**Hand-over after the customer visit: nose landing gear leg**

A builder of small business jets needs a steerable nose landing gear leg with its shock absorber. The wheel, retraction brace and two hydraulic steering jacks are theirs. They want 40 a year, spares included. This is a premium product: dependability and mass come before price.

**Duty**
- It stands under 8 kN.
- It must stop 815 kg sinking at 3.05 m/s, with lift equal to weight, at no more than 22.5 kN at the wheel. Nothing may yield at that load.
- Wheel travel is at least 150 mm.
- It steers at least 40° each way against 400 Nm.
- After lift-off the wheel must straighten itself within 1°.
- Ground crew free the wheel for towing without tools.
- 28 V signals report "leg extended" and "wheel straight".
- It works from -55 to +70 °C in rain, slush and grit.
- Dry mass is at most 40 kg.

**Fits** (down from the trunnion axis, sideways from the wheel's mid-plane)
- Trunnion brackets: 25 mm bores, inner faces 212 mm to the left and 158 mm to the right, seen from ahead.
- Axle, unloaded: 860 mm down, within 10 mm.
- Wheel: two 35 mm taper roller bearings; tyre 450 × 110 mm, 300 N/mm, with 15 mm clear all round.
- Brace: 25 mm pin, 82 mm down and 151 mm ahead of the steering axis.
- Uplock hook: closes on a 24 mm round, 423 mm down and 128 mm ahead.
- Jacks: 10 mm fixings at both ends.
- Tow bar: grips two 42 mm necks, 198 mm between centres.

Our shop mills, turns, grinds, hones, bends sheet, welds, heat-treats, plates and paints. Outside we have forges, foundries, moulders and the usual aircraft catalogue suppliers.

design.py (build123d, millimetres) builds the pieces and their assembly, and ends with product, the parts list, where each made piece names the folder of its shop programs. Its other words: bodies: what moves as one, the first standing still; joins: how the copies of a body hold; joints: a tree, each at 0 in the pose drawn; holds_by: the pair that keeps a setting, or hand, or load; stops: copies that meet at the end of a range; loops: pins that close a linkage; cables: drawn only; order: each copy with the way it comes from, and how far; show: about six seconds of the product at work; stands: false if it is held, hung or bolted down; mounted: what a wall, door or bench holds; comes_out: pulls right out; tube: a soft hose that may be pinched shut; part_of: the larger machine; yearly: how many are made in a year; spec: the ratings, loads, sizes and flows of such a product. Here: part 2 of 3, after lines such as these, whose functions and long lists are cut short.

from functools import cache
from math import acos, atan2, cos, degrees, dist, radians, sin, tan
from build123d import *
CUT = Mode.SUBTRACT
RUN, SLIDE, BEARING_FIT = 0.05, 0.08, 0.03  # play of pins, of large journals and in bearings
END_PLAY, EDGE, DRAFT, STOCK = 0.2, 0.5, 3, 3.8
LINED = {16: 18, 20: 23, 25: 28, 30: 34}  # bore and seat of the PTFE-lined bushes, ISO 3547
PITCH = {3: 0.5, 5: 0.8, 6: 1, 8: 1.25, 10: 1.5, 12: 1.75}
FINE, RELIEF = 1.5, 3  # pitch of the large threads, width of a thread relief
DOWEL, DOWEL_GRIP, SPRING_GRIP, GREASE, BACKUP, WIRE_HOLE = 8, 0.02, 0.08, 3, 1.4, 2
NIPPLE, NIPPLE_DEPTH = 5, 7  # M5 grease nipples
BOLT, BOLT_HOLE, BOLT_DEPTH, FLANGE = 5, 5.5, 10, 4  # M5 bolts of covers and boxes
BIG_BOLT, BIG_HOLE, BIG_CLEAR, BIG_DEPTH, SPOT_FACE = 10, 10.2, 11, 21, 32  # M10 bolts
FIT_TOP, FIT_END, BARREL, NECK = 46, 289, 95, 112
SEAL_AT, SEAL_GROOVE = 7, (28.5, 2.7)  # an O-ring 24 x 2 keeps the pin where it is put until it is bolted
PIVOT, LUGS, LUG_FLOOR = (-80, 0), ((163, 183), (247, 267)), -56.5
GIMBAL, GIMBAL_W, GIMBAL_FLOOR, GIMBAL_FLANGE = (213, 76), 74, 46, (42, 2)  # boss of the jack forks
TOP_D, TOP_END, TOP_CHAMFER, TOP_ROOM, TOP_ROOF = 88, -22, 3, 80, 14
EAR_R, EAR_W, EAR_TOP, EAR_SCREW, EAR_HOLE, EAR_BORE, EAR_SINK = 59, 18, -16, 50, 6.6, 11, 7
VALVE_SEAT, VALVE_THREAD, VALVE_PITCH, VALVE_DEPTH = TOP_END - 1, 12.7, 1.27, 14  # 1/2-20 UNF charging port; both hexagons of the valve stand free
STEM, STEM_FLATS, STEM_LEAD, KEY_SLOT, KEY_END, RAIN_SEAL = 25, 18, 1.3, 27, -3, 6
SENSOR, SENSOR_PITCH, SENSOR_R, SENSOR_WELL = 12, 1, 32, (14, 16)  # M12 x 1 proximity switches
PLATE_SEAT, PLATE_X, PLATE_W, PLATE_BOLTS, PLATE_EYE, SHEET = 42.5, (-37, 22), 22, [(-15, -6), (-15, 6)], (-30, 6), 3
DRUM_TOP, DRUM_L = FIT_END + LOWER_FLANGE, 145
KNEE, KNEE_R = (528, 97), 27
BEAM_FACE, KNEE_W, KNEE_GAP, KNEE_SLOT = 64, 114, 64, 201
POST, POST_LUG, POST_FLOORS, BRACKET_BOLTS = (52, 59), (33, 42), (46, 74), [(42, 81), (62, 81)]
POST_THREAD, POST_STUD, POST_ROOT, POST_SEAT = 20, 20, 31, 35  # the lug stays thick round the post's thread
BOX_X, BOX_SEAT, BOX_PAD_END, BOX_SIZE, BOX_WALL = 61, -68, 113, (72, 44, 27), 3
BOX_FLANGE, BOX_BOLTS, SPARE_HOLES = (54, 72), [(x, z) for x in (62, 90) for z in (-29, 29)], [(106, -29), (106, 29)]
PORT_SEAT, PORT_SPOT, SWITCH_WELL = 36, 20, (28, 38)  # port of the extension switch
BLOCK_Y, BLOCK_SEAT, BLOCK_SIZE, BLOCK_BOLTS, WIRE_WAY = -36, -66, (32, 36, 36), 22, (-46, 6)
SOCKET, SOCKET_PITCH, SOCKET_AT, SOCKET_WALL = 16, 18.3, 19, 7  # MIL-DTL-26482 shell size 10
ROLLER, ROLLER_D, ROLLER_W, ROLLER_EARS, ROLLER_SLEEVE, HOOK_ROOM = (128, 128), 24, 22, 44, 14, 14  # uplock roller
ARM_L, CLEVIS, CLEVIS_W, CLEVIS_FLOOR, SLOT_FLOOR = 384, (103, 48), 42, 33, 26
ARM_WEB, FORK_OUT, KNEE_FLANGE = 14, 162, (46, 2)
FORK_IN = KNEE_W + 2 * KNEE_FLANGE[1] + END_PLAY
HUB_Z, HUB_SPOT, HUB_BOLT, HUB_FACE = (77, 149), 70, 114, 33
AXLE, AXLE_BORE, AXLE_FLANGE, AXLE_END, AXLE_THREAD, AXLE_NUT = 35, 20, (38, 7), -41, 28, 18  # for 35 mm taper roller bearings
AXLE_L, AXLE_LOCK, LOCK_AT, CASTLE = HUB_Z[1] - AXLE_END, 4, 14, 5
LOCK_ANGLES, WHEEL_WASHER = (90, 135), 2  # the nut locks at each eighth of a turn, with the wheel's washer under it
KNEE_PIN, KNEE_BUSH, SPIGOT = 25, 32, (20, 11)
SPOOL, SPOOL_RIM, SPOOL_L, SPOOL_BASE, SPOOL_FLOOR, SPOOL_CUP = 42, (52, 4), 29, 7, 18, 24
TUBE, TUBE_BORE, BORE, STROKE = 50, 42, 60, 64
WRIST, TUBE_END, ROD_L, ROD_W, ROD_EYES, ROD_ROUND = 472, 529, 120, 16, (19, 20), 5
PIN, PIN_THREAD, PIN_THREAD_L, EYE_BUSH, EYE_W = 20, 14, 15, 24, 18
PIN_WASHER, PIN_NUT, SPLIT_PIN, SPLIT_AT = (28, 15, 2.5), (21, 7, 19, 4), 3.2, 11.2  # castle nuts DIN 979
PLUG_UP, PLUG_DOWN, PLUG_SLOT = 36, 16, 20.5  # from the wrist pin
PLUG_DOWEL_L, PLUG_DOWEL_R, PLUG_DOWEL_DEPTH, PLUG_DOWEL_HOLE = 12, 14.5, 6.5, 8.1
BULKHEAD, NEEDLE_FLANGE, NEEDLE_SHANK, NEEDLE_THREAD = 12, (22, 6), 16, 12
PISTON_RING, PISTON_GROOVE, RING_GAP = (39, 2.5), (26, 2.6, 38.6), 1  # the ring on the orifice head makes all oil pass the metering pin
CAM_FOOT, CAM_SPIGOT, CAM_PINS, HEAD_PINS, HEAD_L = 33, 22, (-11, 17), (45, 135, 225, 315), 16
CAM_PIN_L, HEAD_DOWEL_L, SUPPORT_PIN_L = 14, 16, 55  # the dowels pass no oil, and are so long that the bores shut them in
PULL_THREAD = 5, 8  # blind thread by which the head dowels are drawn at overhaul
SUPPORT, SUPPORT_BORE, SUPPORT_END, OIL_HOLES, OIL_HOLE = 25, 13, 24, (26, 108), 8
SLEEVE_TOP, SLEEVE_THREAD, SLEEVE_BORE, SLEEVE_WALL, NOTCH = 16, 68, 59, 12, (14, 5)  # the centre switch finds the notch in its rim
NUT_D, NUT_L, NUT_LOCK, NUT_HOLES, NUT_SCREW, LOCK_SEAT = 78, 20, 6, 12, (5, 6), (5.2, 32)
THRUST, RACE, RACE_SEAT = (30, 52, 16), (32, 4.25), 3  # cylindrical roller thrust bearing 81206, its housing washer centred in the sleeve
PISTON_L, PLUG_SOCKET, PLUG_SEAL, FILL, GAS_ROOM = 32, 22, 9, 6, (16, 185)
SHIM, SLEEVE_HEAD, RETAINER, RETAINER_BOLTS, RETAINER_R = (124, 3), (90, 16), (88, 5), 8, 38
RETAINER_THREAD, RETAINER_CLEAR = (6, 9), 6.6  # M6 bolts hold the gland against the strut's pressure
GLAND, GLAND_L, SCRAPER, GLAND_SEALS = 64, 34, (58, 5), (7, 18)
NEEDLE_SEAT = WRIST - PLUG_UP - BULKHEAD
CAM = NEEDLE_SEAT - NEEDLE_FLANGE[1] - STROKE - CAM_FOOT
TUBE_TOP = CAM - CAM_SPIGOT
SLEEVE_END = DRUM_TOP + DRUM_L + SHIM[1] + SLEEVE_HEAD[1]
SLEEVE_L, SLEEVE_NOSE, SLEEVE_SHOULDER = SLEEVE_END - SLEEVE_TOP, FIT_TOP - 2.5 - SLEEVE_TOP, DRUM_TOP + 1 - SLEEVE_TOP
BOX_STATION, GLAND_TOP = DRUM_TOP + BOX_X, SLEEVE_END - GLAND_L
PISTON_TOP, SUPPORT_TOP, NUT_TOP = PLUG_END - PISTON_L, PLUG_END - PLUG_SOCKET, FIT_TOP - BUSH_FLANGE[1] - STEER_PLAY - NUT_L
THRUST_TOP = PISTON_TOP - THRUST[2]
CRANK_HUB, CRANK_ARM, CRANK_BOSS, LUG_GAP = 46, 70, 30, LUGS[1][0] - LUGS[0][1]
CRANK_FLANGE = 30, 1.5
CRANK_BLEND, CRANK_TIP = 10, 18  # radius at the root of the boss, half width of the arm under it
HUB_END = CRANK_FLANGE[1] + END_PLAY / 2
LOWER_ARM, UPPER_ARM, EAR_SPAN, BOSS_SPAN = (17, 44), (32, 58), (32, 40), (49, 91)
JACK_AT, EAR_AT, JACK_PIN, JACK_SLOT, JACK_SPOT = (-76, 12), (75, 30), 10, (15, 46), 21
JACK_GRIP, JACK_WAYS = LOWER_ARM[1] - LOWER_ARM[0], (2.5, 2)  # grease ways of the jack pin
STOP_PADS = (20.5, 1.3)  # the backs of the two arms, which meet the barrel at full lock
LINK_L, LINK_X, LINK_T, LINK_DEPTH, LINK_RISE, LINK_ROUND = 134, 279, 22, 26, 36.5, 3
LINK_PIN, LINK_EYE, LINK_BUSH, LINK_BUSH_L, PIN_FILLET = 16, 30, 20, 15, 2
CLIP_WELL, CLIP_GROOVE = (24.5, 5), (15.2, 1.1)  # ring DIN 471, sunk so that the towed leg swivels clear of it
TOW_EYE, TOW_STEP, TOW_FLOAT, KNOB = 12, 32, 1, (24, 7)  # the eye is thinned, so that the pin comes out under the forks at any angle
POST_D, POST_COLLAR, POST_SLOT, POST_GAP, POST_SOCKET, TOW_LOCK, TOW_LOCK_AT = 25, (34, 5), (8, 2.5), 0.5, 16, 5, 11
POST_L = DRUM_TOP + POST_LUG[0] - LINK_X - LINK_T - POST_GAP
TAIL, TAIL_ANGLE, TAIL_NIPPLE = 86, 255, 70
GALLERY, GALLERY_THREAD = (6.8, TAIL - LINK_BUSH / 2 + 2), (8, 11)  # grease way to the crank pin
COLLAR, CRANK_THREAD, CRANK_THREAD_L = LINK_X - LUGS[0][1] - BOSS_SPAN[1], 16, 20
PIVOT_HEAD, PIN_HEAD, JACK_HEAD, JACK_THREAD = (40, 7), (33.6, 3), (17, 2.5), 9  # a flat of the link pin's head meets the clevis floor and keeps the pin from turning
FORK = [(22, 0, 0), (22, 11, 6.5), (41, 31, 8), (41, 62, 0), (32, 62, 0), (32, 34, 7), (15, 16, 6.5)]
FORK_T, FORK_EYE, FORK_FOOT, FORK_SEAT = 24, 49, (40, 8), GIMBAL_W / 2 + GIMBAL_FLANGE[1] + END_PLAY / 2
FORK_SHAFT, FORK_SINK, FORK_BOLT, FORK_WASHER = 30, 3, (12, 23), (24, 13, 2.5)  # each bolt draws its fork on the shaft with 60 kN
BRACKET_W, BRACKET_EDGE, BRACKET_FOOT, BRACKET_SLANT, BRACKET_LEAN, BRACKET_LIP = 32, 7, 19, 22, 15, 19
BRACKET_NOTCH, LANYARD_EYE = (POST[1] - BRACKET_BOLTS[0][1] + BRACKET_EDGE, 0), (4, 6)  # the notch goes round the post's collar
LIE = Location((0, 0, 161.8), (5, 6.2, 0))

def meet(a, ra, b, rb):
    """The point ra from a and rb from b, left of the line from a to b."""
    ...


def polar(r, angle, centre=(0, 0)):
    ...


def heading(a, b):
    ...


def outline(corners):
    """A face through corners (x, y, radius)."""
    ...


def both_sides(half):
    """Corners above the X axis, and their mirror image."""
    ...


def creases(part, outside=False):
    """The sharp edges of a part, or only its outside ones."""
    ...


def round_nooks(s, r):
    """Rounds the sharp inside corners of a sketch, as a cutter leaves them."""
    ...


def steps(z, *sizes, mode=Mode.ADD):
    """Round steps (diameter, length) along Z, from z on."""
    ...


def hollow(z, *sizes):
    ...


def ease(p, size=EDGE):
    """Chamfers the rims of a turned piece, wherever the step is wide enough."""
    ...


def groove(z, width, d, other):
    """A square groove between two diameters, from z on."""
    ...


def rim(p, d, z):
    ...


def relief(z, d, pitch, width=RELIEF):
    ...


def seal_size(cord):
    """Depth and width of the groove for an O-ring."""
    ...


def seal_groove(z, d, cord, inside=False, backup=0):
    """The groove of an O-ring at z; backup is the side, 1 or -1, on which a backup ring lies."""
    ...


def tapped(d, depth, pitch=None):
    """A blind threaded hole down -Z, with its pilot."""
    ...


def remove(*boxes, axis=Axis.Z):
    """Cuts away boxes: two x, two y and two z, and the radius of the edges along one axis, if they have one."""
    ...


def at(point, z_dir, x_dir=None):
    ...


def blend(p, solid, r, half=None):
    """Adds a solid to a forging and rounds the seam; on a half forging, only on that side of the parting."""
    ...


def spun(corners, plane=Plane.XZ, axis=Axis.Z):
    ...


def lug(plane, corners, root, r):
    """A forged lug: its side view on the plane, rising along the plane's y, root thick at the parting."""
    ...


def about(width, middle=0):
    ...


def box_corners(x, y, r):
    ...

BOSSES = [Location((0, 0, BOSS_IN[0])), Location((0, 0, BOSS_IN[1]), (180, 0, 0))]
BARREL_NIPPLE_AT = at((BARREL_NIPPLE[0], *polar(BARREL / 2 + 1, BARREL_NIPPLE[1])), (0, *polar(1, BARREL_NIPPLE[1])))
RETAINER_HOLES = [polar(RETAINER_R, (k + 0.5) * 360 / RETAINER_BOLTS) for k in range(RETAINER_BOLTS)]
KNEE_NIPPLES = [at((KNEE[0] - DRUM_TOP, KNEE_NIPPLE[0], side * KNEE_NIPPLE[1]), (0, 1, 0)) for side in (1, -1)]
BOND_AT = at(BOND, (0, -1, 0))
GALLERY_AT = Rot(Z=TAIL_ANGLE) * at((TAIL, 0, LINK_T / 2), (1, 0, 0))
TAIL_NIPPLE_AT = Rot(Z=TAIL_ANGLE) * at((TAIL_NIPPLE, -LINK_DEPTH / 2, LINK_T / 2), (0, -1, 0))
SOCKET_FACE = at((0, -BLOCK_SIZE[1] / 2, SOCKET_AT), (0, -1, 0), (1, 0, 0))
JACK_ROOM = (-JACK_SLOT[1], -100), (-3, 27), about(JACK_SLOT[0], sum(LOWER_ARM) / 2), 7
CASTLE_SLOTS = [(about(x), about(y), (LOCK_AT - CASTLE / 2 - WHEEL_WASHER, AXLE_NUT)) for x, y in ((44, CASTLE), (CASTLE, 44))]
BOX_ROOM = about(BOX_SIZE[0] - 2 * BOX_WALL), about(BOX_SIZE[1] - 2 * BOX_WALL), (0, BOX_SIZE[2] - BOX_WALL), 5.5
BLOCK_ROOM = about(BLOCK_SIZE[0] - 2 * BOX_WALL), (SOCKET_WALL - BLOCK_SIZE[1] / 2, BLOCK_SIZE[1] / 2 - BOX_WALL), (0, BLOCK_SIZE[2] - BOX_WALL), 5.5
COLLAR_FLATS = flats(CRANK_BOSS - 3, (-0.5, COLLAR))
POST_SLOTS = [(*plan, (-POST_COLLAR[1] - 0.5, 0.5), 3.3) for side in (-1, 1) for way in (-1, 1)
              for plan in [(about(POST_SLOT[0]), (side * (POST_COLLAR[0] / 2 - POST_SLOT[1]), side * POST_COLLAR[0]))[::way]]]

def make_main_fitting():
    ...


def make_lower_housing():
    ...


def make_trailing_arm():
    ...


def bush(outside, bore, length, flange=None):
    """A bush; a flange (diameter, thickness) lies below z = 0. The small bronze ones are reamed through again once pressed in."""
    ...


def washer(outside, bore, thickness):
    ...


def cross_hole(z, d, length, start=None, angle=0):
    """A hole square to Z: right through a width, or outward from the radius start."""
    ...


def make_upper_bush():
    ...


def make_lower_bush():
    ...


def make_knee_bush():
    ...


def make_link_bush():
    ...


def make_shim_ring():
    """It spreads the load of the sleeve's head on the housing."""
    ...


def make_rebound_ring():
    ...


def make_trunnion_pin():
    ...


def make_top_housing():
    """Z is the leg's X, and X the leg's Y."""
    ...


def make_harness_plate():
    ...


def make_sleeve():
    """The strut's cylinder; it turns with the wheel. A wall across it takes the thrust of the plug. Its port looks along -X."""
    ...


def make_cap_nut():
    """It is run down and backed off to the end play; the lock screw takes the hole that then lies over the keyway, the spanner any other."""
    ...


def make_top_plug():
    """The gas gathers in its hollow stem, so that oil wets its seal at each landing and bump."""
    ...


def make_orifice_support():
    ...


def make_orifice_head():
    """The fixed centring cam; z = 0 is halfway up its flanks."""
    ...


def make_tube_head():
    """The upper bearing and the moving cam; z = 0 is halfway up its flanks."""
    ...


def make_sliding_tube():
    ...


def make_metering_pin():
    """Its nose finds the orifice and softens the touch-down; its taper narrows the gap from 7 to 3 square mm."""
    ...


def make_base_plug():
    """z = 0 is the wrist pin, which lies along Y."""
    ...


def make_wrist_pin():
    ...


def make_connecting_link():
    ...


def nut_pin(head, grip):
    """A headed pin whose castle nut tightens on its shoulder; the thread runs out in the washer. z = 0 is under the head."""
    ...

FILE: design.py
def make_link_pin():
    return nut_pin(PIN_HEAD, CLEVIS_W)


def make_pivot_pin():
    return nut_pin(PIVOT_HEAD, LUGS[1][1] - LUGS[0][0])

def make_jack_pin():
    """Its nut clamps it in the crank, so that the jack's eye turns on it."""
    with BuildPart() as p:
        steps(-JACK_HEAD[1], JACK_HEAD, (JACK_PIN - RUN, JACK_GRIP - 1), (JACK_PIN, JACK_THREAD + 1))
        ease(p)
        relief(JACK_GRIP - 1, JACK_PIN, FINE)
        with Locations((0, 0, JACK_GRIP + JACK_THREAD)):
            tapped(NIPPLE, NIPPLE)
        hollow(JACK_GRIP / 2 - 2, (JACK_WAYS[0], JACK_GRIP))
        cross_hole(JACK_GRIP / 2, JACK_WAYS[1], JACK_PIN)
    return p.part


def make_gland():
    with BuildPart() as p:
        steps(0, (GLAND - SLIDE, GLAND_L))
        hollow(0, (TUBE, GLAND_L - SCRAPER[1]), SCRAPER)
        ease(p)
        seal_groove(GLAND_SEALS[0], GLAND, 2.5, backup=1)
        seal_groove(GLAND_SEALS[1], TUBE, 3.5, inside=True, backup=1)
    return p.part


def make_retainer():
    with BuildPart() as p:
        add(washer(RETAINER[0], TUBE + 3, RETAINER[1]))
        ease(p)
        with Locations(*RETAINER_HOLES):
            hollow(0, (RETAINER_CLEAR, RETAINER[1]))
    return p.part


def make_knee_pin():
    grip = FORK_OUT + END_PLAY
    with BuildPart() as p:
        end = (SPIGOT[0] - RUN, SPIGOT[1])
        steps(-grip / 2 - end[1], end, (KNEE_PIN - RUN, grip), end)
        ease(p)
        with Locations([at((0, 0, side * (grip / 2 + end[1])), (0, 0, side)) for side in (-1, 1)]):
            tapped(BIG_BOLT, BIG_DEPTH)
    return p.part


def make_tow_spool():
    with BuildPart() as p:
        steps(0, (SPOOL, SPOOL_BASE), (SPOOL_RIM[0], SPOOL_L - SPOOL_BASE))
        hollow(0, (SPIGOT[0], SPIGOT[1] + 1), (BIG_CLEAR, SPOOL_FLOOR - SPIGOT[1] - 1), (SPOOL_CUP, SPOOL_L))
        ease(p, 1)
        groove(SPOOL_BASE + SPOOL_RIM[1], SPOOL_L - SPOOL_BASE - 2 * SPOOL_RIM[1], SPOOL, SPOOL_RIM[0] + 1)
        cross_hole(SPOOL_L - SPOOL_RIM[1] / 2, WIRE_HOLE, SPOOL_RIM[0], start=0)  # for the screw's locking wire
    return p.part

def make_knee_spacer():
    length = KNEE_GAP - 2 * END_PLAY
    with BuildPart() as p:
        steps(-length / 2, (KNEE_FLANGE[0], length))
        hollow(-length / 2, (KNEE_PIN + 0.2, length))
        ease(p)
        for z in (-length / 2 + 5, length / 2 - 17):
            groove(z, 12, KNEE_FLANGE[0] - 9, KNEE_FLANGE[0] + 1)
    return p.part

def make_axle():
    """z = 0 is under the flange; the cross bolt lies along Y."""
    with BuildPart() as p:
        steps(-AXLE_FLANGE[1], AXLE_FLANGE, (AXLE - BEARING_FIT, AXLE_L), (AXLE_THREAD, AXLE_NUT))
        hollow(-AXLE_FLANGE[1], (AXLE_BORE, 250))
        ease(p, 0.8)
        relief(AXLE_L, AXLE_THREAD, FINE)
        cross_hole(HUB_Z[1] - HUB_BOLT, BIG_HOLE, AXLE, angle=90)
        for angle in LOCK_ANGLES:
            cross_hole(AXLE_L + LOCK_AT, AXLE_LOCK, AXLE, angle=angle)
    return p.part


def make_axle_nut():
    with BuildPart() as p:
        steps(0, (AXLE + 0.5, AXLE_NUT))
        hollow(0, (AXLE_THREAD, AXLE_NUT))
        ease(p)
        remove(*CASTLE_SLOTS)
    return p.part


@cache
def crank_forging():
    """Z runs down the leg from the first lug's face, X toward the crank pin and Y aft."""
    plane = lambda span: Plane.XY.offset(sum(span) / 2)
    drum = lambda d, a, b: spun([(0, a - 3.5, 0), (d / 2, a - 1.5, 2), (d / 2, b + 1.5, 2), (0, b + 3.5, 0)]).split(Plane.XZ, Keep.BOTTOM)
    upper = lug(plane(UPPER_ARM), [(0, 0, 0), (CRANK_ARM + 4, 0, 0), (CRANK_ARM + 2, CRANK_TIP, 5), (50, STOP_PADS[0], 25), (2, STOP_PADS[0], 0)], 28, 4)
    lower = lug(plane(LOWER_ARM), [(-90, 0, 0), (0, 0, 0), (-2, 17, 0), (-88, JACK_AT[1] + 13, 12)], 31, 3)
    with BuildPart() as p:
        add(drum(CRANK_HUB, HUB_END, LUG_GAP - HUB_END))
        blend(p, upper, 3, half=(0, 1, 0))
        blend(p, drum(CRANK_BOSS, *BOSS_SPAN).moved(Pos(CRANK_ARM, 0)), CRANK_BLEND, half=(0, 1, 0))
        back = p.part.mirror(Plane.XZ)
        blend(p, lower, 3, half=(0, 1, 0))
        blend(p, lug(plane(EAR_SPAN), [(5, 0, 0), (89, 0, 0), (86, EAR_AT[1] + 14, 12), (8, 17, 0)], 12, 2), 2, half=(0, 1, 0))
        add([back, lower.mirror(Plane.XZ).split(Plane.XZ.offset(STOP_PADS[1]), Keep.BOTTOM)])
    return p.part


def make_steering_crank():
    with BuildPart() as p:
        add(crank_forging())
        hollow(HUB_END - 6, (CRANK_HUB + 4, 6), (LINED[PIN], LUG_GAP - 2 * HUB_END), (CRANK_HUB + 4, 6))
        with Locations((CRANK_ARM, 0, BOSS_SPAN[1])):
            hollow(0, (CRANK_BOSS + 4, 6))
            tapped(CRANK_THREAD, CRANK_THREAD_L + 3, FINE)
        with Locations(EAR_AT):
            hollow(EAR_SPAN[0] - 5, (JACK_PIN, 18))
        with Locations(JACK_AT):
            hollow(LOWER_ARM[0] - 5, (JACK_SPOT, 5), (JACK_PIN, JACK_GRIP), (JACK_SPOT, 5))
        remove(JACK_ROOM, axis=Axis.Y)
    return p.part


def make_crank_pin():
    """z = 0 is the face of the crank's boss."""
    with BuildPart() as p:
        steps(-CRANK_THREAD_L, (CRANK_THREAD, CRANK_THREAD_L), (CRANK_BOSS, COLLAR), (LINK_PIN - RUN, LINK_T - 1))
        fillet(rim(p, LINK_PIN - RUN, COLLAR), PIN_FILLET)
        ease(p)
        relief(-RELIEF, CRANK_THREAD, FINE)
        groove(COLLAR + LINK_T - CLIP_WELL[1] + END_PLAY, CLIP_GROOVE[1], CLIP_GROOVE[0], LINK_PIN + 1)
        remove(*COLLAR_FLATS)
    return p.part


def make_curved_link():
    """From the crank pin at the origin to the steering post on X; it arches over the barrel."""
    arch = ThreePointArc((0, 0), (LINK_L / 2, LINK_RISE), (LINK_L, 0))
    with BuildPart() as p:
        with BuildSketch() as s:
            SlotArc(arch, LINK_DEPTH)
            with Locations(Rot(Z=TAIL_ANGLE)):
                add(outline(both_sides([(0, LINK_DEPTH / 2, 0), (TAIL, LINK_DEPTH / 2, 5)])))
            with Locations((0, 0), (LINK_L, 0)):
                Circle(LINK_EYE / 2)
            round_nooks(s, 20)
        extrude(amount=LINK_T)
        fillet(creases(p.part), LINK_ROUND)
        hollow(LINK_T, (CLIP_WELL[0], -CLIP_WELL[1]), (LINK_BUSH, -LINK_T))
        with Locations((LINK_L, 0)):
            hollow(0, (TOW_STEP, LINK_T - TOW_EYE), (LINED[LINK_PIN], TOW_EYE))
        with Locations(GALLERY_AT):
            tapped(*GALLERY_THREAD)
            hollow(-GALLERY[1], GALLERY)
        with Locations(TAIL_NIPPLE_AT):
            hollow(0, (NIPPLE, -LINK_DEPTH / 2))
    return p.part


def make_steering_post():
    """z = 0 is the face of its lug; it stands out toward -Z. A peg socket draws its collar down with 70 kN."""
    with BuildPart() as p:
        steps(-POST_L, (POST_D, POST_L - POST_COLLAR[1]), POST_COLLAR, (POST_THREAD, POST_STUD))
        fillet(rim(p, POST_D, -POST_COLLAR[1]), 1.5)
        hollow(-POST_L, (LINK_PIN, POST_SOCKET))
        ease(p)
        relief(0, POST_THREAD, FINE)
        remove(*POST_SLOTS)
        cross_hole(TOW_LOCK_AT - POST_L, TOW_LOCK, POST_D)  # at whatever angle the post seats, the lock pin goes in from one side
    return p.part


def make_towing_pin():
    """z = 0 is the mouth of the post. The link floats on it by the sleeve's end play."""
    top = -POST_GAP - TOW_EYE - TOW_FLOAT
    with BuildPart() as p:
        steps(top - KNOB[1], KNOB, (LINK_PIN - RUN, POST_SOCKET - top))
        ease(p, 0.8)
        cross_hole(TOW_LOCK_AT, TOW_LOCK + 0.8, LINK_PIN)  # wide, to be found by hand
        cross_hole(top - KNOB[1] / 2, WIRE_HOLE, KNOB[0])  # for its lanyard
    return p.part


def make_jack_fork():
    """Its foot stands on y = 0, and the eyes lie along X."""
    with BuildPart() as p:
        with BuildSketch():
            add(outline(FORK + [(-x, y, r) for x, y, r in reversed(FORK)]))
        extrude(amount=FORK_T / 2, both=True)
        with BuildSketch(Plane.YZ):
            with Locations((FORK_EYE, 0)):
                Rectangle(FORK_T, 2 * FORK_T, align=(Align.MIN, Align.CENTER))
                Circle(FORK_T / 2, mode=CUT)
                Circle(BIG_HOLE / 2)
        extrude(amount=50, both=True, mode=CUT)
        with BuildSketch(Plane.XZ):
            RectangleRounded(2 * FORK[0][0], FORK_FOOT[0], (FORK_FOOT[0] - FORK_T) / 2)
        extrude(amount=-FORK_FOOT[1])
        with Locations(at((0, 0, 0), (0, 1, 0))):
            hollow(0, (FORK_SHAFT, FORK_SINK), (FORK_WASHER[1], FORK_EYE))
    return p.part


def make_fork_shaft():
    half = FORK_SEAT + FORK_SINK
    with BuildPart() as p:
        steps(-half, (FORK_SHAFT - RUN, 2 * half))
        ease(p)
        with Locations([at((0, 0, side * half), (0, 0, side)) for side in (-1, 1)]):
            tapped(*FORK_BOLT)
    return p.part


def make_uplock_roller():
    with BuildPart() as p:
        add(washer(ROLLER_D, ROLLER_SLEEVE, ROLLER_W))
        ease(p)
    return p.part


def make_roller_sleeve():
    """The bolt clamps the ears on it, and the roller runs on it."""
    return washer(ROLLER_SLEEVE - END_PLAY, BIG_HOLE, ROLLER_W + 1.5 * END_PLAY)


def make_stowage_bracket():
    """The lanyards of towing pin and lock pin are tied to its eye. Its foot lies on z = 0 and rises along X."""
    kink = (BRACKET_FOOT, 0)
    corner = polar(BRACKET_SLANT, BRACKET_LEAN, kink)
    tip = polar(BRACKET_LIP, 90, corner)
    with BuildPart() as p:
        with BuildLine(Plane.XZ) as path:
            FilletPolyline((0, 0), kink, corner, tip, radius=2 * SHEET)
        with BuildSketch(Plane.YZ):
            Rectangle(BRACKET_W, SHEET, align=(Align.CENTER, Align.MIN))
        sweep(path=path.line)
        with GridLocations(0, BRACKET_BOLTS[1][0] - BRACKET_BOLTS[0][0], 1, 2), Locations((BRACKET_EDGE, 0)):
            hollow(0, (BOLT_HOLE, SHEET))
        with Locations(BRACKET_NOTCH):
            hollow(0, (POST_SEAT, SHEET))
        with Locations(at((tip[0], 0, tip[1] - LANYARD_EYE[1]), (-1, 0, 0))):
            hollow(0, (LANYARD_EYE[0], SHEET))
    return p.part


def make_switch_box():
    """Its open side lies on z = 0; X is the leg's."""
    length, width, height = BOX_SIZE
    with BuildPart() as p:
        with BuildSketch():
            RectangleRounded(length, width, 4)
        extrude(amount=height)
        fillet(p.faces().sort_by(Axis.Z)[-1].edges(), 3)
        with BuildSketch() as s:
            RectangleRounded(length, width, 4)
            add(outline(box_corners((BOX_FLANGE[0] - BOX_X, length / 2), (-BOX_FLANGE[1] / 2, BOX_FLANGE[1] / 2), 4)))
            round_nooks(s, 5.5)
        extrude(amount=FLANGE)
        remove(BOX_ROOM)
        with Locations([(x - BOX_X, z) for x, z in BOX_BOLTS]):
            hollow(0, (BOLT_HOLE, FLANGE))
    return p.part


def make_connector_block():
    """Its open side lies on z = 0; X is the leg's, and the socket looks along -Y."""
    length, width, height = BLOCK_SIZE
    with BuildPart() as p:
        with BuildSketch():
            RectangleRounded(length, width, 2)
        extrude(amount=height)
        with BuildSketch():
            RectangleRounded(2 * BLOCK_BOLTS + 12, width, 2)
        extrude(amount=FLANGE)
        remove(BLOCK_ROOM)
        with Locations((-BLOCK_BOLTS, 0), (BLOCK_BOLTS, 0)):
            hollow(0, (BOLT_HOLE, FLANGE))
        with Locations(SOCKET_FACE):
            hollow(0, (SOCKET, -SOCKET_WALL - 2))
            with GridLocations(SOCKET_PITCH, SOCKET_PITCH, 2, 2):
                hollow(0, (3, -SOCKET_WALL - 3))
    return p.part


# Bought parts

def hexagon(z, width, height, mode=Mode.ADD):
    with BuildSketch(Plane.XY.offset(z)) as s:
        RegularPolygon(width / 2, 6, major_radius=False)
    extrude(Pos(Z=z) * s.sketch_local, height, mode=mode)


def hex_bolt(d, length, width, head):
    with BuildPart() as p:
        hexagon(0, width, head)
        steps(0, (d, -length))
    return p.part


def cap_screw(d, length, head, key):
    with BuildPart() as p:
        steps(-length, (d, length), (head, d))
        ease(p, d / 12)
        hexagon(d / 2, key, d, CUT)
    return p.part


def button_screw(d, length, head, height):
    with BuildPart() as p:
        add(spun([(0, -length, 0), (d / 2, -length, 0), (d / 2, 0, 0), (head / 2, 0, 0), (head / 2, height / 3, 0), (head / 4, height, 0), (0, height, 0)]))
        hexagon(height / 2, 2 * d / 3, d, CUT)
    return p.part


def set_screw(d, length, key):
    with BuildPart() as p:
        steps(0, (d, -length))
        ease(p)
        hexagon(-0.4 * d, key, d, CUT)
    return p.part


def nut(d, width, height, insert=0):
    with BuildPart() as p:
        hexagon(0, width, height)
        if insert:
            steps(height, (width - 1, insert))
        hollow(0, (d, height + insert))
    return p.part


def castle_nut():
    width, body, crown, height = PIN_NUT
    with BuildPart() as p:
        add(nut(PIN_THREAD, width, body))
        add(washer(crown, PIN_THREAD, height).moved(Pos(Z=body)))
        with PolarLocations(0, 3), Locations((0, 0, body + height / 2)):
            Box(width, SPLIT_PIN + 0.3, height, mode=CUT)
    return p.part


def split_pin():
    """It lies along X through the nut's crown, with its legs spread."""
    reach, r = PIN_NUT[2] / 2 + 1.6, (SPLIT_PIN - 0.3) / 2
    with BuildPart() as p:
        Cylinder(r, 2 * reach, rotation=(0, 90, 0))
        with Locations((-reach - 1.5, 0)):
            Torus(2.1, 0.9)
        with Locations((reach - 0.5, 0)):
            Box(1.3, 10, 2.4)
    return p.part


def lock_pin():
    """z = 0 is under its handle; two balls stand out behind the post."""
    with BuildPart() as p:
        steps(-POST_D - 6, (TOW_LOCK - 0.06, POST_D + 6), (8, 4), (11, 16), (6, 4))
        ease(p)
        with GridLocations(3.4, 0, 2, 1), Locations((0, 0, -POST_D - 1)):
            Sphere(1.1)
    return p.part


def lined_bush(bore, length, flange=None):
    """A flange (diameter, thickness) lies below z = 0."""
    with BuildPart() as p:
        steps(0, (LINED[bore], length))
        if flange:
            steps(-flange[1], flange)
        hollow(-10, (bore, length + 10))
        ease(p, 0.3)
    return p.part


def woven_bush():
    """Its woven liner needs no grease, so that link and link pin stay free of grease holes.

    The liner must not be reamed, so the bore is bought wide enough to close to size with pressing.
    """
    return bush(EYE_BUSH, PIN, EYE_W)


def thrust_bearing():
    """Its shaft washer and its cage of rollers; z = 0 is the housing washer's back."""
    bore, outside, height = THRUST
    with BuildPart() as p:
        steps(RACE[1], (outside - 1, height - 2 * RACE[1]), (outside, RACE[1]))
        hollow(0, (bore, height))
    return p.part


def dowel(d, length):
    with BuildPart() as p:
        steps(0, (d, length))
        ease(p, d / 10)
    return p.part


def pull_dowel(d, length):
    with BuildPart() as p:
        add(dowel(d, length))
        with Locations((0, 0, length)):
            tapped(*PULL_THREAD)
    return p.part


def o_ring(bore, cord):
    return Torus((bore + cord) / 2, cord / 2)


def backup_ring(bore, cord):
    """It lies beside an O-ring at z = 0."""
    depth, width = seal_size(cord)
    with BuildPart() as p:
        steps(width / 2, (bore + 2 * depth, BACKUP))
        hollow(0, (bore, width + BACKUP))
        remove(((0, bore), about(END_PLAY), (0, width + BACKUP)))
    return p.part


def piston_ring():
    """It is sprung over the orifice head; the oil gets behind it and presses it on the tube's bore."""
    with BuildPart() as p:
        add(washer(TUBE_BORE, *PISTON_RING))
        remove(((0, TUBE_BORE), about(RING_GAP), (0, PISTON_RING[1])))
    return p.part


def spring_pin(d, length):
    return washer(d + SPRING_GRIP, 0.6 * d, length)


def circlip():
    with BuildPart() as p:
        add(washer(CLIP_GROOVE[0] + 5.5, CLIP_GROOVE[0], 1))
        remove(((0, 15), about(2), (0, 2)))
    return p.part


def scraper():
    return spun([(TUBE / 2 + 0.5, 0, 0), (SCRAPER[0] / 2, 0, 0), (SCRAPER[0] / 2, SCRAPER[1], 0), (TUBE / 2 + 1.2, SCRAPER[1], 0),
                 (TUBE / 2 + 0.4, SCRAPER[1] + 2, 0), (TUBE / 2 - 0.2, SCRAPER[1] + 2, 0)])


def grease_nipple(elbow=False):
    with BuildPart() as p:
        steps(0, (NIPPLE, -4))
        hexagon(0, 7, 8 if elbow else 3)
        with Locations(at((0, 0, 4.5), (1, 0, 0)) if elbow else Location()):
            steps(2, (4, 6))
            with Locations((0, 0, 9)):
                Sphere(3.2)
    return p.part


def charging_valve():
    with BuildPart() as p:
        steps(-11, (VALVE_THREAD, 27), (8, 13), (10, 11))
        hexagon(0, 19, 8)
        hexagon(13, 19, 8)
    return p.part


def proximity_switch():
    with BuildPart() as p:
        steps(0, (SENSOR, 49), (11, 4))
    return p.part


def extension_switch():
    with BuildPart() as p:
        steps(-6, (SENSOR, 6), (16, 44))
        hexagon(10, 17, 10)
    return p.part


def receptacle():
    with BuildPart() as p:
        with BuildSketch():
            RectangleRounded(23.8, 23.8, 2.5)
            with GridLocations(SOCKET_PITCH, SOCKET_PITCH, 2, 2):
                Circle(1.6, mode=CUT)
        extrude(amount=1.6)
        steps(-12, (15, 25))
        hollow(13, (12.5, -9))
    return p.part


DOWN, UP, FORE, AFT, LEFT, RIGHT = (1, 0, 0), (-1, 0, 0), (0, 1, 0), (0, -1, 0), (0, 0, 1), (0, 0, -1)


def on(point, z_dir=LEFT, x_dir=None):
    return LIE * at(point, z_dir, x_dir)


def axial(x, centre=(0, 0), turn=0, z_dir=DOWN):
    return on((x, *centre), z_dir, (0, *polar(1, turn)))


def spot(*point):
    return list((LIE * Pos(*point)).position)


def way(direction, place=LIE):
    return list((place * Pos(*direction)).position - place.position)


def arm_at(wrist):
    """The link pin's place and the arm's heading, for a station of the wrist pin."""
    pin = meet(KNEE, dist(CLEVIS, (0, 0)), (wrist, 0), ROD_L)
    return pin, heading(KNEE, pin) + heading((0, 0), CLEVIS)


def thread(male, d, pitch, start, end):
    return {"male": male, "d": d, "pitch": pitch, "from": start, "to": end}


def screwed(male, d, pitch, z0, z1, centre=(0, 0)):
    return {"threads": [thread(male, d, pitch, [*centre, z0], [*centre, z1])]}


def copies(name, *numbers):
    return [f"{name}-{n}" for n in numbers or [1]]


def put(names, direction=None, travel=40, place=LIE):
    names = [n if n[0] == "@" or n[-1].isdigit() else n + "-1" for n in ([names] if isinstance(names, str) else names)]
    return {"put": names, "from": way(direction, place), "travel": travel} if direction else {"put": names}


def group(name, *steps):
    return {"group": name, "steps": list(steps)}


LINK_PIN_AT, ARM_HEADING = arm_at(WRIST)
LIFT = ARM_HEADING - arm_at(WRIST - STROKE)[1]
CRANK_END = meet(PIVOT, CRANK_ARM, POST, LINK_L)

ARM_FRAME = on((*KNEE, 0), LEFT, (*polar(1, ARM_HEADING), 0))
ROD_FRAME = on((*LINK_PIN_AT, 0), LEFT, (WRIST - LINK_PIN_AT[0], -LINK_PIN_AT[1], 0))

CRANK_FRAME = axial(LUGS[0][1], PIVOT, heading(PIVOT, CRANK_END))
LINK_FRAME = axial(LINK_X, CRANK_END, heading(CRANK_END, POST))
JACK_FRAME = CRANK_FRAME * at((*JACK_AT, LOWER_ARM[0]), RIGHT, DOWN)
NUT_FRAMES = [ARM_FRAME * at((CLEVIS[0], -CLEVIS[1], -CLEVIS_W / 2 - END_PLAY), RIGHT, DOWN), axial(LUGS[0][0] - END_PLAY, PIVOT, 90, UP)]
ROLLER_AT, POST_TOP = (DRUM_TOP + ROLLER[0], ROLLER[1]), LINK_X + LINK_T + POST_GAP
BLOCK_FRAME = on((BOX_STATION, BLOCK_Y, BLOCK_SEAT), RIGHT, DOWN)
FORK_FRAMES = [on((*GIMBAL, side * FORK_SEAT), (0, -side, 0), DOWN) for side in (1, -1)]
SPOOL_FRAMES = [on((*KNEE, side * (FORK_OUT + END_PLAY) / 2), (0, 0, side), FORE) for side in (1, -1)]
SENSOR_AT, SENSOR_TIP, LUG_TOP, LUG_END = (SENSOR_R, 0), SLEEVE_TOP - 0.7, DRUM_TOP + POST_LUG[0], DRUM_TOP + POST_LUG[1]

if __name__ == "__main__":
    trunnion_pin, eye_bush, knee_bush = make_trunnion_pin(), woven_bush(), make_knee_bush()
    spool, fork, nipple = make_tow_spool(), make_jack_fork(), grease_nipple()
    bolt, lock_nut = hex_bolt(BOLT, 12, 8, 3.5), nut(BIG_BOLT, 16, 8.4, 3)
    assembly = Compound(children=[
        LIE * make_main_fitting(),  # Main fitting-1
        on((0, 0, PLATE_SEAT + SHEET), LEFT, DOWN) * trunnion_pin,  # Trunnion pin-1
        on((0, 0, -TOP_D / 2), RIGHT, FORE) * trunnion_pin,  # Trunnion pin-2
        *[LIE * boss * Pos(Z=SEAL_AT) * o_ring(24, 2) for boss in BOSSES],  # Trunnion seal
        axial(FIT_TOP) * make_upper_bush(),  # Upper bush-1
        axial(FIT_END, z_dir=UP) * make_lower_bush(),  # Lower bush-1
        *[axial(a, PIVOT) * lined_bush(PIN, b - a) for a, b in LUGS],  # Lug bush
        *[on((*GIMBAL, side * GIMBAL_W / 2), (0, 0, -side)) * lined_bush(FORK_SHAFT, 14, GIMBAL_FLANGE) for side in (1, -1)],  # Shaft bush
        axial(0) * make_top_housing(),  # Top housing-1
        *[axial(EAR_TOP + EAR_SINK, (y, 0), z_dir=UP) * cap_screw(6, 65, 10, 5) for y in (-EAR_SCREW, EAR_SCREW)],  # Housing screw with thread lock
        on((0, 0, PLATE_SEAT), LEFT, DOWN) * make_harness_plate(),  # Harness plate-1
        *[on((*xy, PLATE_SEAT + SHEET)) * bolt for xy in PLATE_BOLTS],  # Bolt with thread lock
        axial(VALVE_SEAT, z_dir=UP) * charging_valve(),  # Charging valve-1
        axial(SENSOR_TIP, SENSOR_AT, z_dir=UP) * proximity_switch(),  # Centre switch-1
        axial(TOP_END, SENSOR_AT, 30, UP) * nut(SENSOR, 18, 6),  # Switch nut-1
        axial(VALVE_SEAT) * make_top_plug(),  # Top plug-1
        axial(RAIN_SEAL) * o_ring(21.5, 2),  # Stem seal-1
        axial(PISTON_TOP + PLUG_SEAL) * o_ring(54, 3.5),  # Plug seal-1
        axial(PISTON_TOP + PLUG_SEAL, z_dir=UP) * backup_ring(54.4, 3.5),  # Plug backup ring-1
        axial(THRUST_TOP) * thrust_bearing(),  # Thrust bearing-1
        axial(THRUST_TOP) * washer(THRUST[1], *RACE),  # Thrust race-1
        axial(SUPPORT_TOP) * make_orifice_support(),  # Orifice support-1
        on((SUPPORT_TOP + PLUG_SOCKET / 2, -SUPPORT_PIN_L / 2, 0), FORE) * dowel(DOWEL, SUPPORT_PIN_L),  # Support pin-1
        axial(CAM) * make_orifice_head(),  # Orifice head-1
        axial(CAM + PISTON_GROOVE[0]) * piston_ring(),  # Piston ring-1
        *[on((CAM + CAM_PINS[1], *polar(SUPPORT_BORE / 2 - 0.3, a)), (0, *polar(1, a))) * dowel(DOWEL, CAM_PIN_L) for a in HEAD_PINS],  # Cam pin
        axial(CAM) * make_tube_head(),  # Tube head-1
        *[on((CAM + CAM_PINS[0], *polar(SUPPORT / 2 + 0.6, a)), (0, *polar(1, a))) * pull_dowel(DOWEL, HEAD_DOWEL_L) for a in HEAD_PINS],  # Head dowel
        axial(TUBE_TOP) * make_rebound_ring(),  # Rebound ring-1
        axial(TUBE_TOP) * make_sliding_tube(),  # Sliding tube-1
        axial(NEEDLE_SEAT) * make_metering_pin(),  # Metering pin-1
        axial(NEEDLE_SEAT + BULKHEAD / 2) * o_ring(12.5, 2),  # Pin seal-1
        axial(NEEDLE_SEAT + BULKHEAD / 2) * backup_ring(12.8, 2),  # Pin backup ring-1
        axial(WRIST) * make_base_plug(),  # Base plug-1
        axial(WRIST - PLUG_UP - PLUG_DOWEL_L / 2, (PLUG_DOWEL_R, 0)) * dowel(DOWEL, PLUG_DOWEL_L),  # Plug dowel-1
        on((WRIST, 0, 0)) * make_wrist_pin(),  # Wrist pin-1
        ROD_FRAME * make_connecting_link(),  # Connecting link-1
        *[ROD_FRAME * Pos(x, 0, -EYE_W / 2) * eye_bush for x in (0, ROD_L)],  # Eye bush
        axial(SLEEVE_TOP) * make_sleeve(),  # Sleeve-1
        axial(NUT_TOP) * make_cap_nut(),  # Cap nut-1
        on((NUT_TOP + NUT_LOCK, -LOCK_SEAT[1] - NUT_SCREW[1], 0), AFT) * set_screw(*NUT_SCREW, 2.5),  # Set screw with thread lock-1
        axial(GLAND_TOP) * make_gland(),  # Gland-1
        axial(GLAND_TOP + GLAND_SEALS[0]) * o_ring(60, 2.5),  # Gland seal-1
        axial(GLAND_TOP + GLAND_SEALS[0]) * backup_ring(60, 2.5),  # Gland backup ring-1
        axial(GLAND_TOP + GLAND_SEALS[1]) * o_ring(49, 3.5),  # Tube seal-1
        axial(GLAND_TOP + GLAND_SEALS[1]) * backup_ring(TUBE, 3.5),  # Tube backup ring-1
        axial(SLEEVE_END - SCRAPER[1]) * scraper(),  # Scraper-1
        axial(SLEEVE_END) * make_retainer(),  # Retainer-1
        *[axial(SLEEVE_END + RETAINER[1], yz) * hex_bolt(RETAINER_THREAD[0], 12, 10, 4) for yz in RETAINER_HOLES],  # Retainer bolt with thread lock
        axial(DRUM_TOP + DRUM_L) * make_shim_ring(),  # Shim ring-1
        LIE * Pos(DRUM_TOP, 0) * make_lower_housing(),  # Lower housing-1
        on((BOX_STATION, -PORT_SEAT, 0), AFT) * extension_switch(),  # Extension switch-1
        on((BOX_STATION, BOX_SEAT, 0), AFT, DOWN) * make_switch_box(),  # Switch box-1
        *[on((DRUM_TOP + x, BOX_SEAT - FLANGE, z), AFT, DOWN) * bolt for x, z in BOX_BOLTS],  # Bolt with thread lock
        BLOCK_FRAME * make_connector_block(),  # Connector block-1
        *[BLOCK_FRAME * at((x, 0, FLANGE), LEFT, FORE) * bolt for x in (-BLOCK_BOLTS, BLOCK_BOLTS)],  # Bolt with thread lock
        BLOCK_FRAME * SOCKET_FACE * receptacle(),  # Receptacle-1
        *[BLOCK_FRAME * SOCKET_FACE * hole * Pos(Z=1.6) * button_screw(3, 8, 5.7, 1.65) for hole in GridLocations(SOCKET_PITCH, SOCKET_PITCH, 2, 2)],  # Socket screw with thread lock
        on((*ROLLER_AT, -ROLLER_W / 2)) * make_uplock_roller(),  # Uplock roller-1
        on((*ROLLER_AT, -ROLLER_W / 2 - END_PLAY)) * make_roller_sleeve(),  # Roller sleeve-1
        on((*ROLLER_AT, ROLLER_EARS / 2)) * hex_bolt(BIG_BOLT, 60, 16, 6.4),  # Roller bolt-1
        on((*ROLLER_AT, -ROLLER_EARS / 2), RIGHT) * lock_nut,  # Lock nut-1
        *[on((*KNEE, side * KNEE_W / 2), (0, 0, -side), FORE) * knee_bush for side in (1, -1)],  # Knee bush
        on((*KNEE, 0)) * make_knee_spacer(),  # Knee spacer-1
        on((*KNEE, 0)) * make_knee_pin(),  # Knee pin-1
        *[frame * spool for frame in SPOOL_FRAMES],  # Tow spool
        *[frame * Pos(Z=SPOOL_FLOOR) * cap_screw(BIG_BOLT, 25, 16, 8) for frame in SPOOL_FRAMES],  # Cap screw with thread lock
        ARM_FRAME * make_trailing_arm(),  # Trailing arm-1
        *[on((*KNEE, side * (FORK_IN / 2 + 1)), (0, 0, side)) * lined_bush(KNEE_PIN, 20) for side in (1, -1)],  # Arm bush
        *[on((*LINK_PIN_AT, side * (EYE_W / 2 + 1)), (0, 0, side)) * lined_bush(PIN, 10) for side in (1, -1)],  # Clevis bush
        ARM_FRAME * BOND_AT * bolt,  # Bolt with thread lock
        ARM_FRAME * at((CLEVIS[0], -CLEVIS[1], CLEVIS_W / 2), RIGHT, DOWN) * make_link_pin(),  # Link pin-1
        *[frame * washer(*PIN_WASHER) for frame in NUT_FRAMES],  # Pin washer
        *[frame * Pos(Z=PIN_WASHER[2]) * castle_nut() for frame in NUT_FRAMES],  # Castle nut
        *[frame * Pos(Z=SPLIT_AT) * split_pin() for frame in NUT_FRAMES],  # Split pin
        ARM_FRAME * at((ARM_L, 0, HUB_Z[1]), RIGHT, DOWN) * make_axle(),  # Axle-1
        ARM_FRAME * at((ARM_L, -HUB_FACE, HUB_BOLT), AFT) * hex_bolt(BIG_BOLT, 80, 16, 6.4),  # Axle bolt-1
        ARM_FRAME * at((ARM_L, HUB_FACE, HUB_BOLT), FORE) * lock_nut,  # Lock nut-2
        ARM_FRAME * at((ARM_L, 0, AXLE_END), RIGHT, DOWN) * make_axle_nut(),  # Axle nut-1
        ARM_FRAME * at((ARM_L, -16, AXLE_END - LOCK_AT), FORE) * spring_pin(AXLE_LOCK, 32),  # Axle lock pin-1
        CRANK_FRAME * make_steering_crank(),  # Steering crank-1
        *[axial(x, PIVOT, z_dir=z) * lined_bush(PIN, 20, CRANK_FLANGE) for x, z in ((LUGS[0][1] + HUB_END, DOWN), (LUGS[1][0] - HUB_END, UP))],  # Crank bush
        axial(LUGS[1][1], PIVOT, 90, UP) * make_pivot_pin(),  # Pivot pin-1
        JACK_FRAME * Pos(Z=-JACK_GRIP) * make_jack_pin(),  # Jack pin-1
        JACK_FRAME * washer(20, 10.5, 2),  # Jack washer-1
        JACK_FRAME * Pos(Z=2) * nut(JACK_PIN, 16, 5),  # Jack nut with thread lock-1
        JACK_FRAME * Pos(Z=JACK_THREAD) * grease_nipple(elbow=True),  # Elbow nipple-1
        CRANK_FRAME * Pos(CRANK_ARM, 0, BOSS_SPAN[1]) * make_crank_pin(),  # Crank pin-1
        axial(LINK_X + LINK_T - CLIP_WELL[1] + END_PLAY, CRANK_END) * circlip(),  # Clip-1
        LINK_FRAME * make_curved_link(),  # Curved link-1
        LINK_FRAME * Pos(Z=PIN_FILLET) * Rot(Z=TAIL_ANGLE) * make_link_bush(),  # Link bush-1
        LINK_FRAME * Pos(LINK_L, 0, LINK_T - TOW_EYE) * lined_bush(LINK_PIN, TOW_EYE),  # Towing bush-1
        LINK_FRAME * GALLERY_AT * set_screw(GALLERY_THREAD[0], 8, 4),  # Gallery plug with thread lock-1
        axial(LUG_TOP, POST) * make_steering_post(),  # Steering post-1
        axial(POST_TOP, POST) * make_towing_pin(),  # Towing pin-1
        on((POST_TOP + TOW_LOCK_AT, POST[0] + POST_D / 2, POST[1]), FORE, DOWN) * lock_pin(),  # Lock pin-1
        on((LUG_TOP, POST[0], BRACKET_BOLTS[0][1] - BRACKET_EDGE), UP, LEFT) * make_stowage_bracket(),  # Stowage bracket-1
        *[axial(LUG_TOP - SHEET, yz, z_dir=UP) * hex_bolt(BOLT, 20, 8, 3.5) for yz in BRACKET_BOLTS],  # Bracket bolt
        *[axial(LUG_END, yz) * nut(BOLT, 8, 4.7, 1.5) for yz in BRACKET_BOLTS],  # Bracket nut
        on((*GIMBAL, 0)) * make_fork_shaft(),  # Fork shaft-1
        *[frame * fork for frame in FORK_FRAMES],  # Jack fork
        *[frame * at((0, FORK[-1][1], 0), FORE) * washer(*FORK_WASHER) for frame in FORK_FRAMES],  # Fork washer

        *[frame * at((0, FORK[-1][1] + FORK_WASHER[2], 0), FORE) * hex_bolt(FORK_BOLT[0], 35, 18, 7.5) for frame in FORK_FRAMES],  # Fork bolt with thread lock

        *[FORK_FRAMES[1] * at((x * FORK[3][0], FORK_EYE, 0), (x, 0, 0)) * hex_bolt(BIG_BOLT, 25, 16, 6.4) for x in (1, -1)],  # Jack bolt
        *[FORK_FRAMES[1] * at((x * FORK[4][0], FORK_EYE, 0), (-x, 0, 0)) * lock_nut for x in (1, -1)],  # Lock nut
        LIE * BARREL_NIPPLE_AT * nipple,  # Grease nipple-1
        LINK_FRAME * TAIL_NIPPLE_AT * nipple,  # Grease nipple-2
        *[LIE * Pos(DRUM_TOP, 0) * seat * nipple for seat in KNEE_NIPPLES],  # Grease nipple
    ])

# The steel is bought quenched and tempered; hinge pins, post, axle, sleeve, cap nut and roller are hardened to 34 HRC, the connecting link to 40.
ALLOY, STEEL, BRONZE, STAINLESS = "aluminium 7075-T73", "alloy steel 42CrMo4", "phosphor bronze", "stainless steel 304"
PAINT, PLATED = "#c6c8cb paint", "zinc steel"
MADE = {
    (ALLOY, PAINT): ["Main fitting", "Lower housing", "Trailing arm", "Top housing", "Steering crank", "Curved link", "Jack fork",
                     "Switch box", "Connector block", "Knee spacer"],
    (STEEL, "chrome"): ["Trunnion pin", "Sliding tube", "Axle", "Knee pin", "Link pin", "Wrist pin", "Pivot pin", "Crank pin", "Towing pin",
                        "Jack pin", "Fork shaft"],
    (STEEL, PLATED): ["Sleeve", "Cap nut", "Top plug", "Base plug", "Connecting link", "Retainer", "Tow spool", "Axle nut", "Steering post",
                      "Uplock roller"],
    (STEEL, "blackened steel"): ["Orifice support", "Orifice head", "Metering pin", "Rebound ring"],
    (BRONZE, BRONZE): ["Upper bush", "Lower bush", "Knee bush", "Link bush", "Tube head", "Gland", "Roller sleeve"],
    (STAINLESS, STAINLESS): ["Shim ring", "Harness plate", "Stowage bracket"],
}
# Bolts are of class 10.9 and socket screws of 12.9. The thin nuts carry no load; the seals are of low-temperature nitrile.
BOLTS, SCREWS, SMALL_SCREWS, LONG_SCREWS, SET_SCREW, GREASE_PLUG, FORK_BOLTS, JACK_NUT, GLAND_BOLTS = (name + " with thread lock" for name in (
    "Bolt", "Cap screw", "Socket screw", "Housing screw", "Set screw", "Gallery plug", "Fork bolt", "Jack nut", "Retainer bolt"))
STANDARD = {
    BOLTS: "ISO4017 M5x12", "Bracket bolt": "ISO4017 M5x20", "Jack bolt": "ISO4017 M10x25", LONG_SCREWS: "ISO4762 M6x65",
    SCREWS: "ISO4762 M10x25", SMALL_SCREWS: "ISO7380 M3x8", SET_SCREW: "ISO4026 M5x6", GREASE_PLUG: "ISO4026 M8x8",
    "Lock nut": "ISO7040 M10", "Bracket nut": "ISO7040 M5", FORK_BOLTS: "ISO4017 M12x35", JACK_NUT: "ISO4035 M10",
    "Pin washer": "ISO7089 M14", "Jack washer": "ISO7089 M10", "Fork washer": "ISO7089 M12", GLAND_BOLTS: "ISO4017 M6x12",
    "Switch nut": "ISO4035 M12x1", "Plug seal": "ORING 54x3.5", "Gland seal": "ORING 60x2.5", "Tube seal": "ORING 49x3.5", "Pin seal": "ORING 12.5x2",
    "Trunnion seal": "ORING 24x2", "Stem seal": "ORING 21.5x2",
}
pieces = {name: {"folder": name.lower().replace(" ", "_"), "material": material, "finish": finish}
          for (material, finish), names in MADE.items() for name in names}
pieces |= {name: {"bought": size} | ({"material": "rubber NBR"} if "ORING" in size else {"finish": "zinc flake steel"}) for name, size in STANDARD.items()}
for name, what, material, more in [
    ("Axle lock pin", "spring pin ISO 8752 4 x 32", "stainless spring steel 301", {}),
    ("Clip", "retaining ring DIN 471 16 x 1", "stainless spring steel 301", {"flexible": True}),
    ("Split pin", "split pin ISO 1234 3.2 x 28", STAINLESS, {"set": True}),
    ("Lock pin", "ball lock pin 5 x 25 with lanyard", STAINLESS, {}),
]:
    pieces[name] = {"bought": what, "finish": "stainless steel", "material": material, **more}
for name, size in [("Lug", "20 x 23 x 20"), ("Clevis", "20 x 23 x 10"), ("Arm", "25 x 28 x 20"), ("Towing", "16 x 18 x 12"),
                   ("Crank", "20 x 23 x 21.5, flanged"), ("Shaft", "30 x 34 x 16, flanged")]:
    pieces[name + " bush"] = {"bought": f"self-lubricating PTFE-lined bronze bush ISO 3547 {size}", "finish": BRONZE, "material": BRONZE}
pieces["Eye bush"] = {"bought": "steel bush 20 x 24 x 18 with woven PTFE liner", "finish": "stainless steel", "material": "stainless steel 17-4PH"}
for name in ("Thrust bearing", "Thrust race"):
    pieces[name] = {"bought": "cylindrical roller thrust bearing 81206, 30 x 52 x 16, static 134 kN", "finish": "steel", "material": "bearing steel 100Cr6"}
pieces["Castle nut"] = {"bought": "castle nut DIN 979 M14 x 1.5", "finish": PLATED, "material": STEEL, **screwed(False, PIN_THREAD, FINE, 0, PIN_NUT[1] + PIN_NUT[3])}
for name, length in [("Cam pin", CAM_PIN_L), ("Support pin", SUPPORT_PIN_L), ("Plug dowel", PLUG_DOWEL_L)]:
    pieces[name] = {"bought": f"hardened dowel ISO 8734 {DOWEL} x {length}", "finish": "steel", "material": "bearing steel 100Cr6"}
pieces["Head dowel"] = pieces["Cam pin"] | {"bought": f"hardened pull dowel {DOWEL} x {HEAD_DOWEL_L} with a blind M{PULL_THREAD[0]} thread"}
for name, size in [("Plug", "54.4 x 60"), ("Gland", "60 x 64"), ("Tube", "50 x 55.6"), ("Pin", "12.8 x 16")]:
    pieces[name + " backup ring"] = {"bought": f"split PTFE backup ring {size} x {BACKUP}", "finish": "white plastic", "material": "PTFE", "flexible": True}
for name, what, finish, grams, threads in [
    ("Charging valve", "strut charging valve MS28889, 1/2-20 UNF, 350 bar, with its seal and cap", "brass", 60, (VALVE_THREAD, VALVE_PITCH, 0, -11)),
    ("Centre switch", "inductive proximity switch M12 x 1, 28 V, two-wire, with moulded lead", STAINLESS, 30, (SENSOR, SENSOR_PITCH, 0, 49)),
    ("Extension switch", "inductive proximity switch M12 x 1 for 500 bar, range 1.5 mm, 28 V, two-wire, with its seal", STAINLESS, 55, (SENSOR, SENSOR_PITCH, 0, -6)),
    ("Grease nipple", "grease nipple M5, straight", PLATED, 2, (NIPPLE, PITCH[NIPPLE], 0, -4)),
    ("Elbow nipple", "grease nipple M5, 90 degrees", PLATED, 4, (NIPPLE, PITCH[NIPPLE], 0, -4)),
    ("Axle bolt", "hexagon bolt ISO 4014 M10 x 80, 10.9", PLATED, 60, (BIG_BOLT, FINE, -54, -80)),
    ("Roller bolt", "hexagon bolt ISO 4014 M10 x 60, 10.9", PLATED, 48, (BIG_BOLT, FINE, -34, -60)),
]:
    pieces[name] = {"bought": what, "finish": finish, "material": STEEL, "grams": grams, **screwed(True, *threads)}
pieces["Receptacle"] = {"bought": "flange receptacle MIL-DTL-26482, shell 10", "finish": PLATED, "material": ALLOY, "grams": 12}
pieces["Piston ring"] = {"bought": "split piston ring 42 x 39 x 2.5, carbon-filled PTFE, 400 bar", "finish": "black plastic", "material": "PTFE", "flexible": True}
pieces["Scraper"] = {"bought": "rod scraper 50 x 58 x 5/7, NBR", "finish": "black rubber", "material": "rubber NBR", "grams": 4}
# The metering pin, crank pin and steering post go in with thread lock.
for name, planned in {
    "Sleeve": {"threads": [thread(True, SLEEVE_THREAD, FINE, [0, 0, 0], [0, 0, SLEEVE_NOSE - RELIEF]),
                           thread(False, SENSOR, SENSOR_PITCH, *([-r, 0, BOX_STATION - SLEEVE_TOP] for r in (PORT_SEAT, BORE / 2)))]},
    "Cap nut": screwed(False, SLEEVE_THREAD, FINE, 0, NUT_L),
    "Metering pin": screwed(True, NEEDLE_THREAD, PITCH[12], 15, 27), "Base plug": screwed(False, NEEDLE_THREAD, PITCH[12], -PLUG_UP, -PLUG_SLOT),
    "Crank pin": screwed(True, CRANK_THREAD, FINE, -CRANK_THREAD_L, -RELIEF),
    "Steering crank": screwed(False, CRANK_THREAD, FINE, BOSS_SPAN[1], BOSS_SPAN[1] - CRANK_THREAD_L - 3, (CRANK_ARM, 0)),
    "Steering post": screwed(True, POST_THREAD, FINE, RELIEF, POST_STUD),
    "Lower housing": {"threads": [thread(False, POST_THREAD, FINE, [POST_LUG[0], *POST], [POST_LUG[0] + POST_STUD, *POST])]},
    "Axle": screwed(True, AXLE_THREAD, FINE, AXLE_L + RELIEF, AXLE_L + AXLE_NUT), "Axle nut": screwed(False, AXLE_THREAD, FINE, 0, AXLE_NUT),
    "Top housing": screwed(False, SENSOR, SENSOR_PITCH, TOP_END + SENSOR_WELL[1], TOP_ROOF, SENSOR_AT),
    "Top plug": screwed(False, VALVE_THREAD, VALVE_PITCH, 0, VALVE_DEPTH),
}.items():
    pieces[name] |= planned


def each(*names):
    return [name + "-1" for name in names]


def both(*names):
    return [copy for name in names for copy in copies(name, 1, 2)]
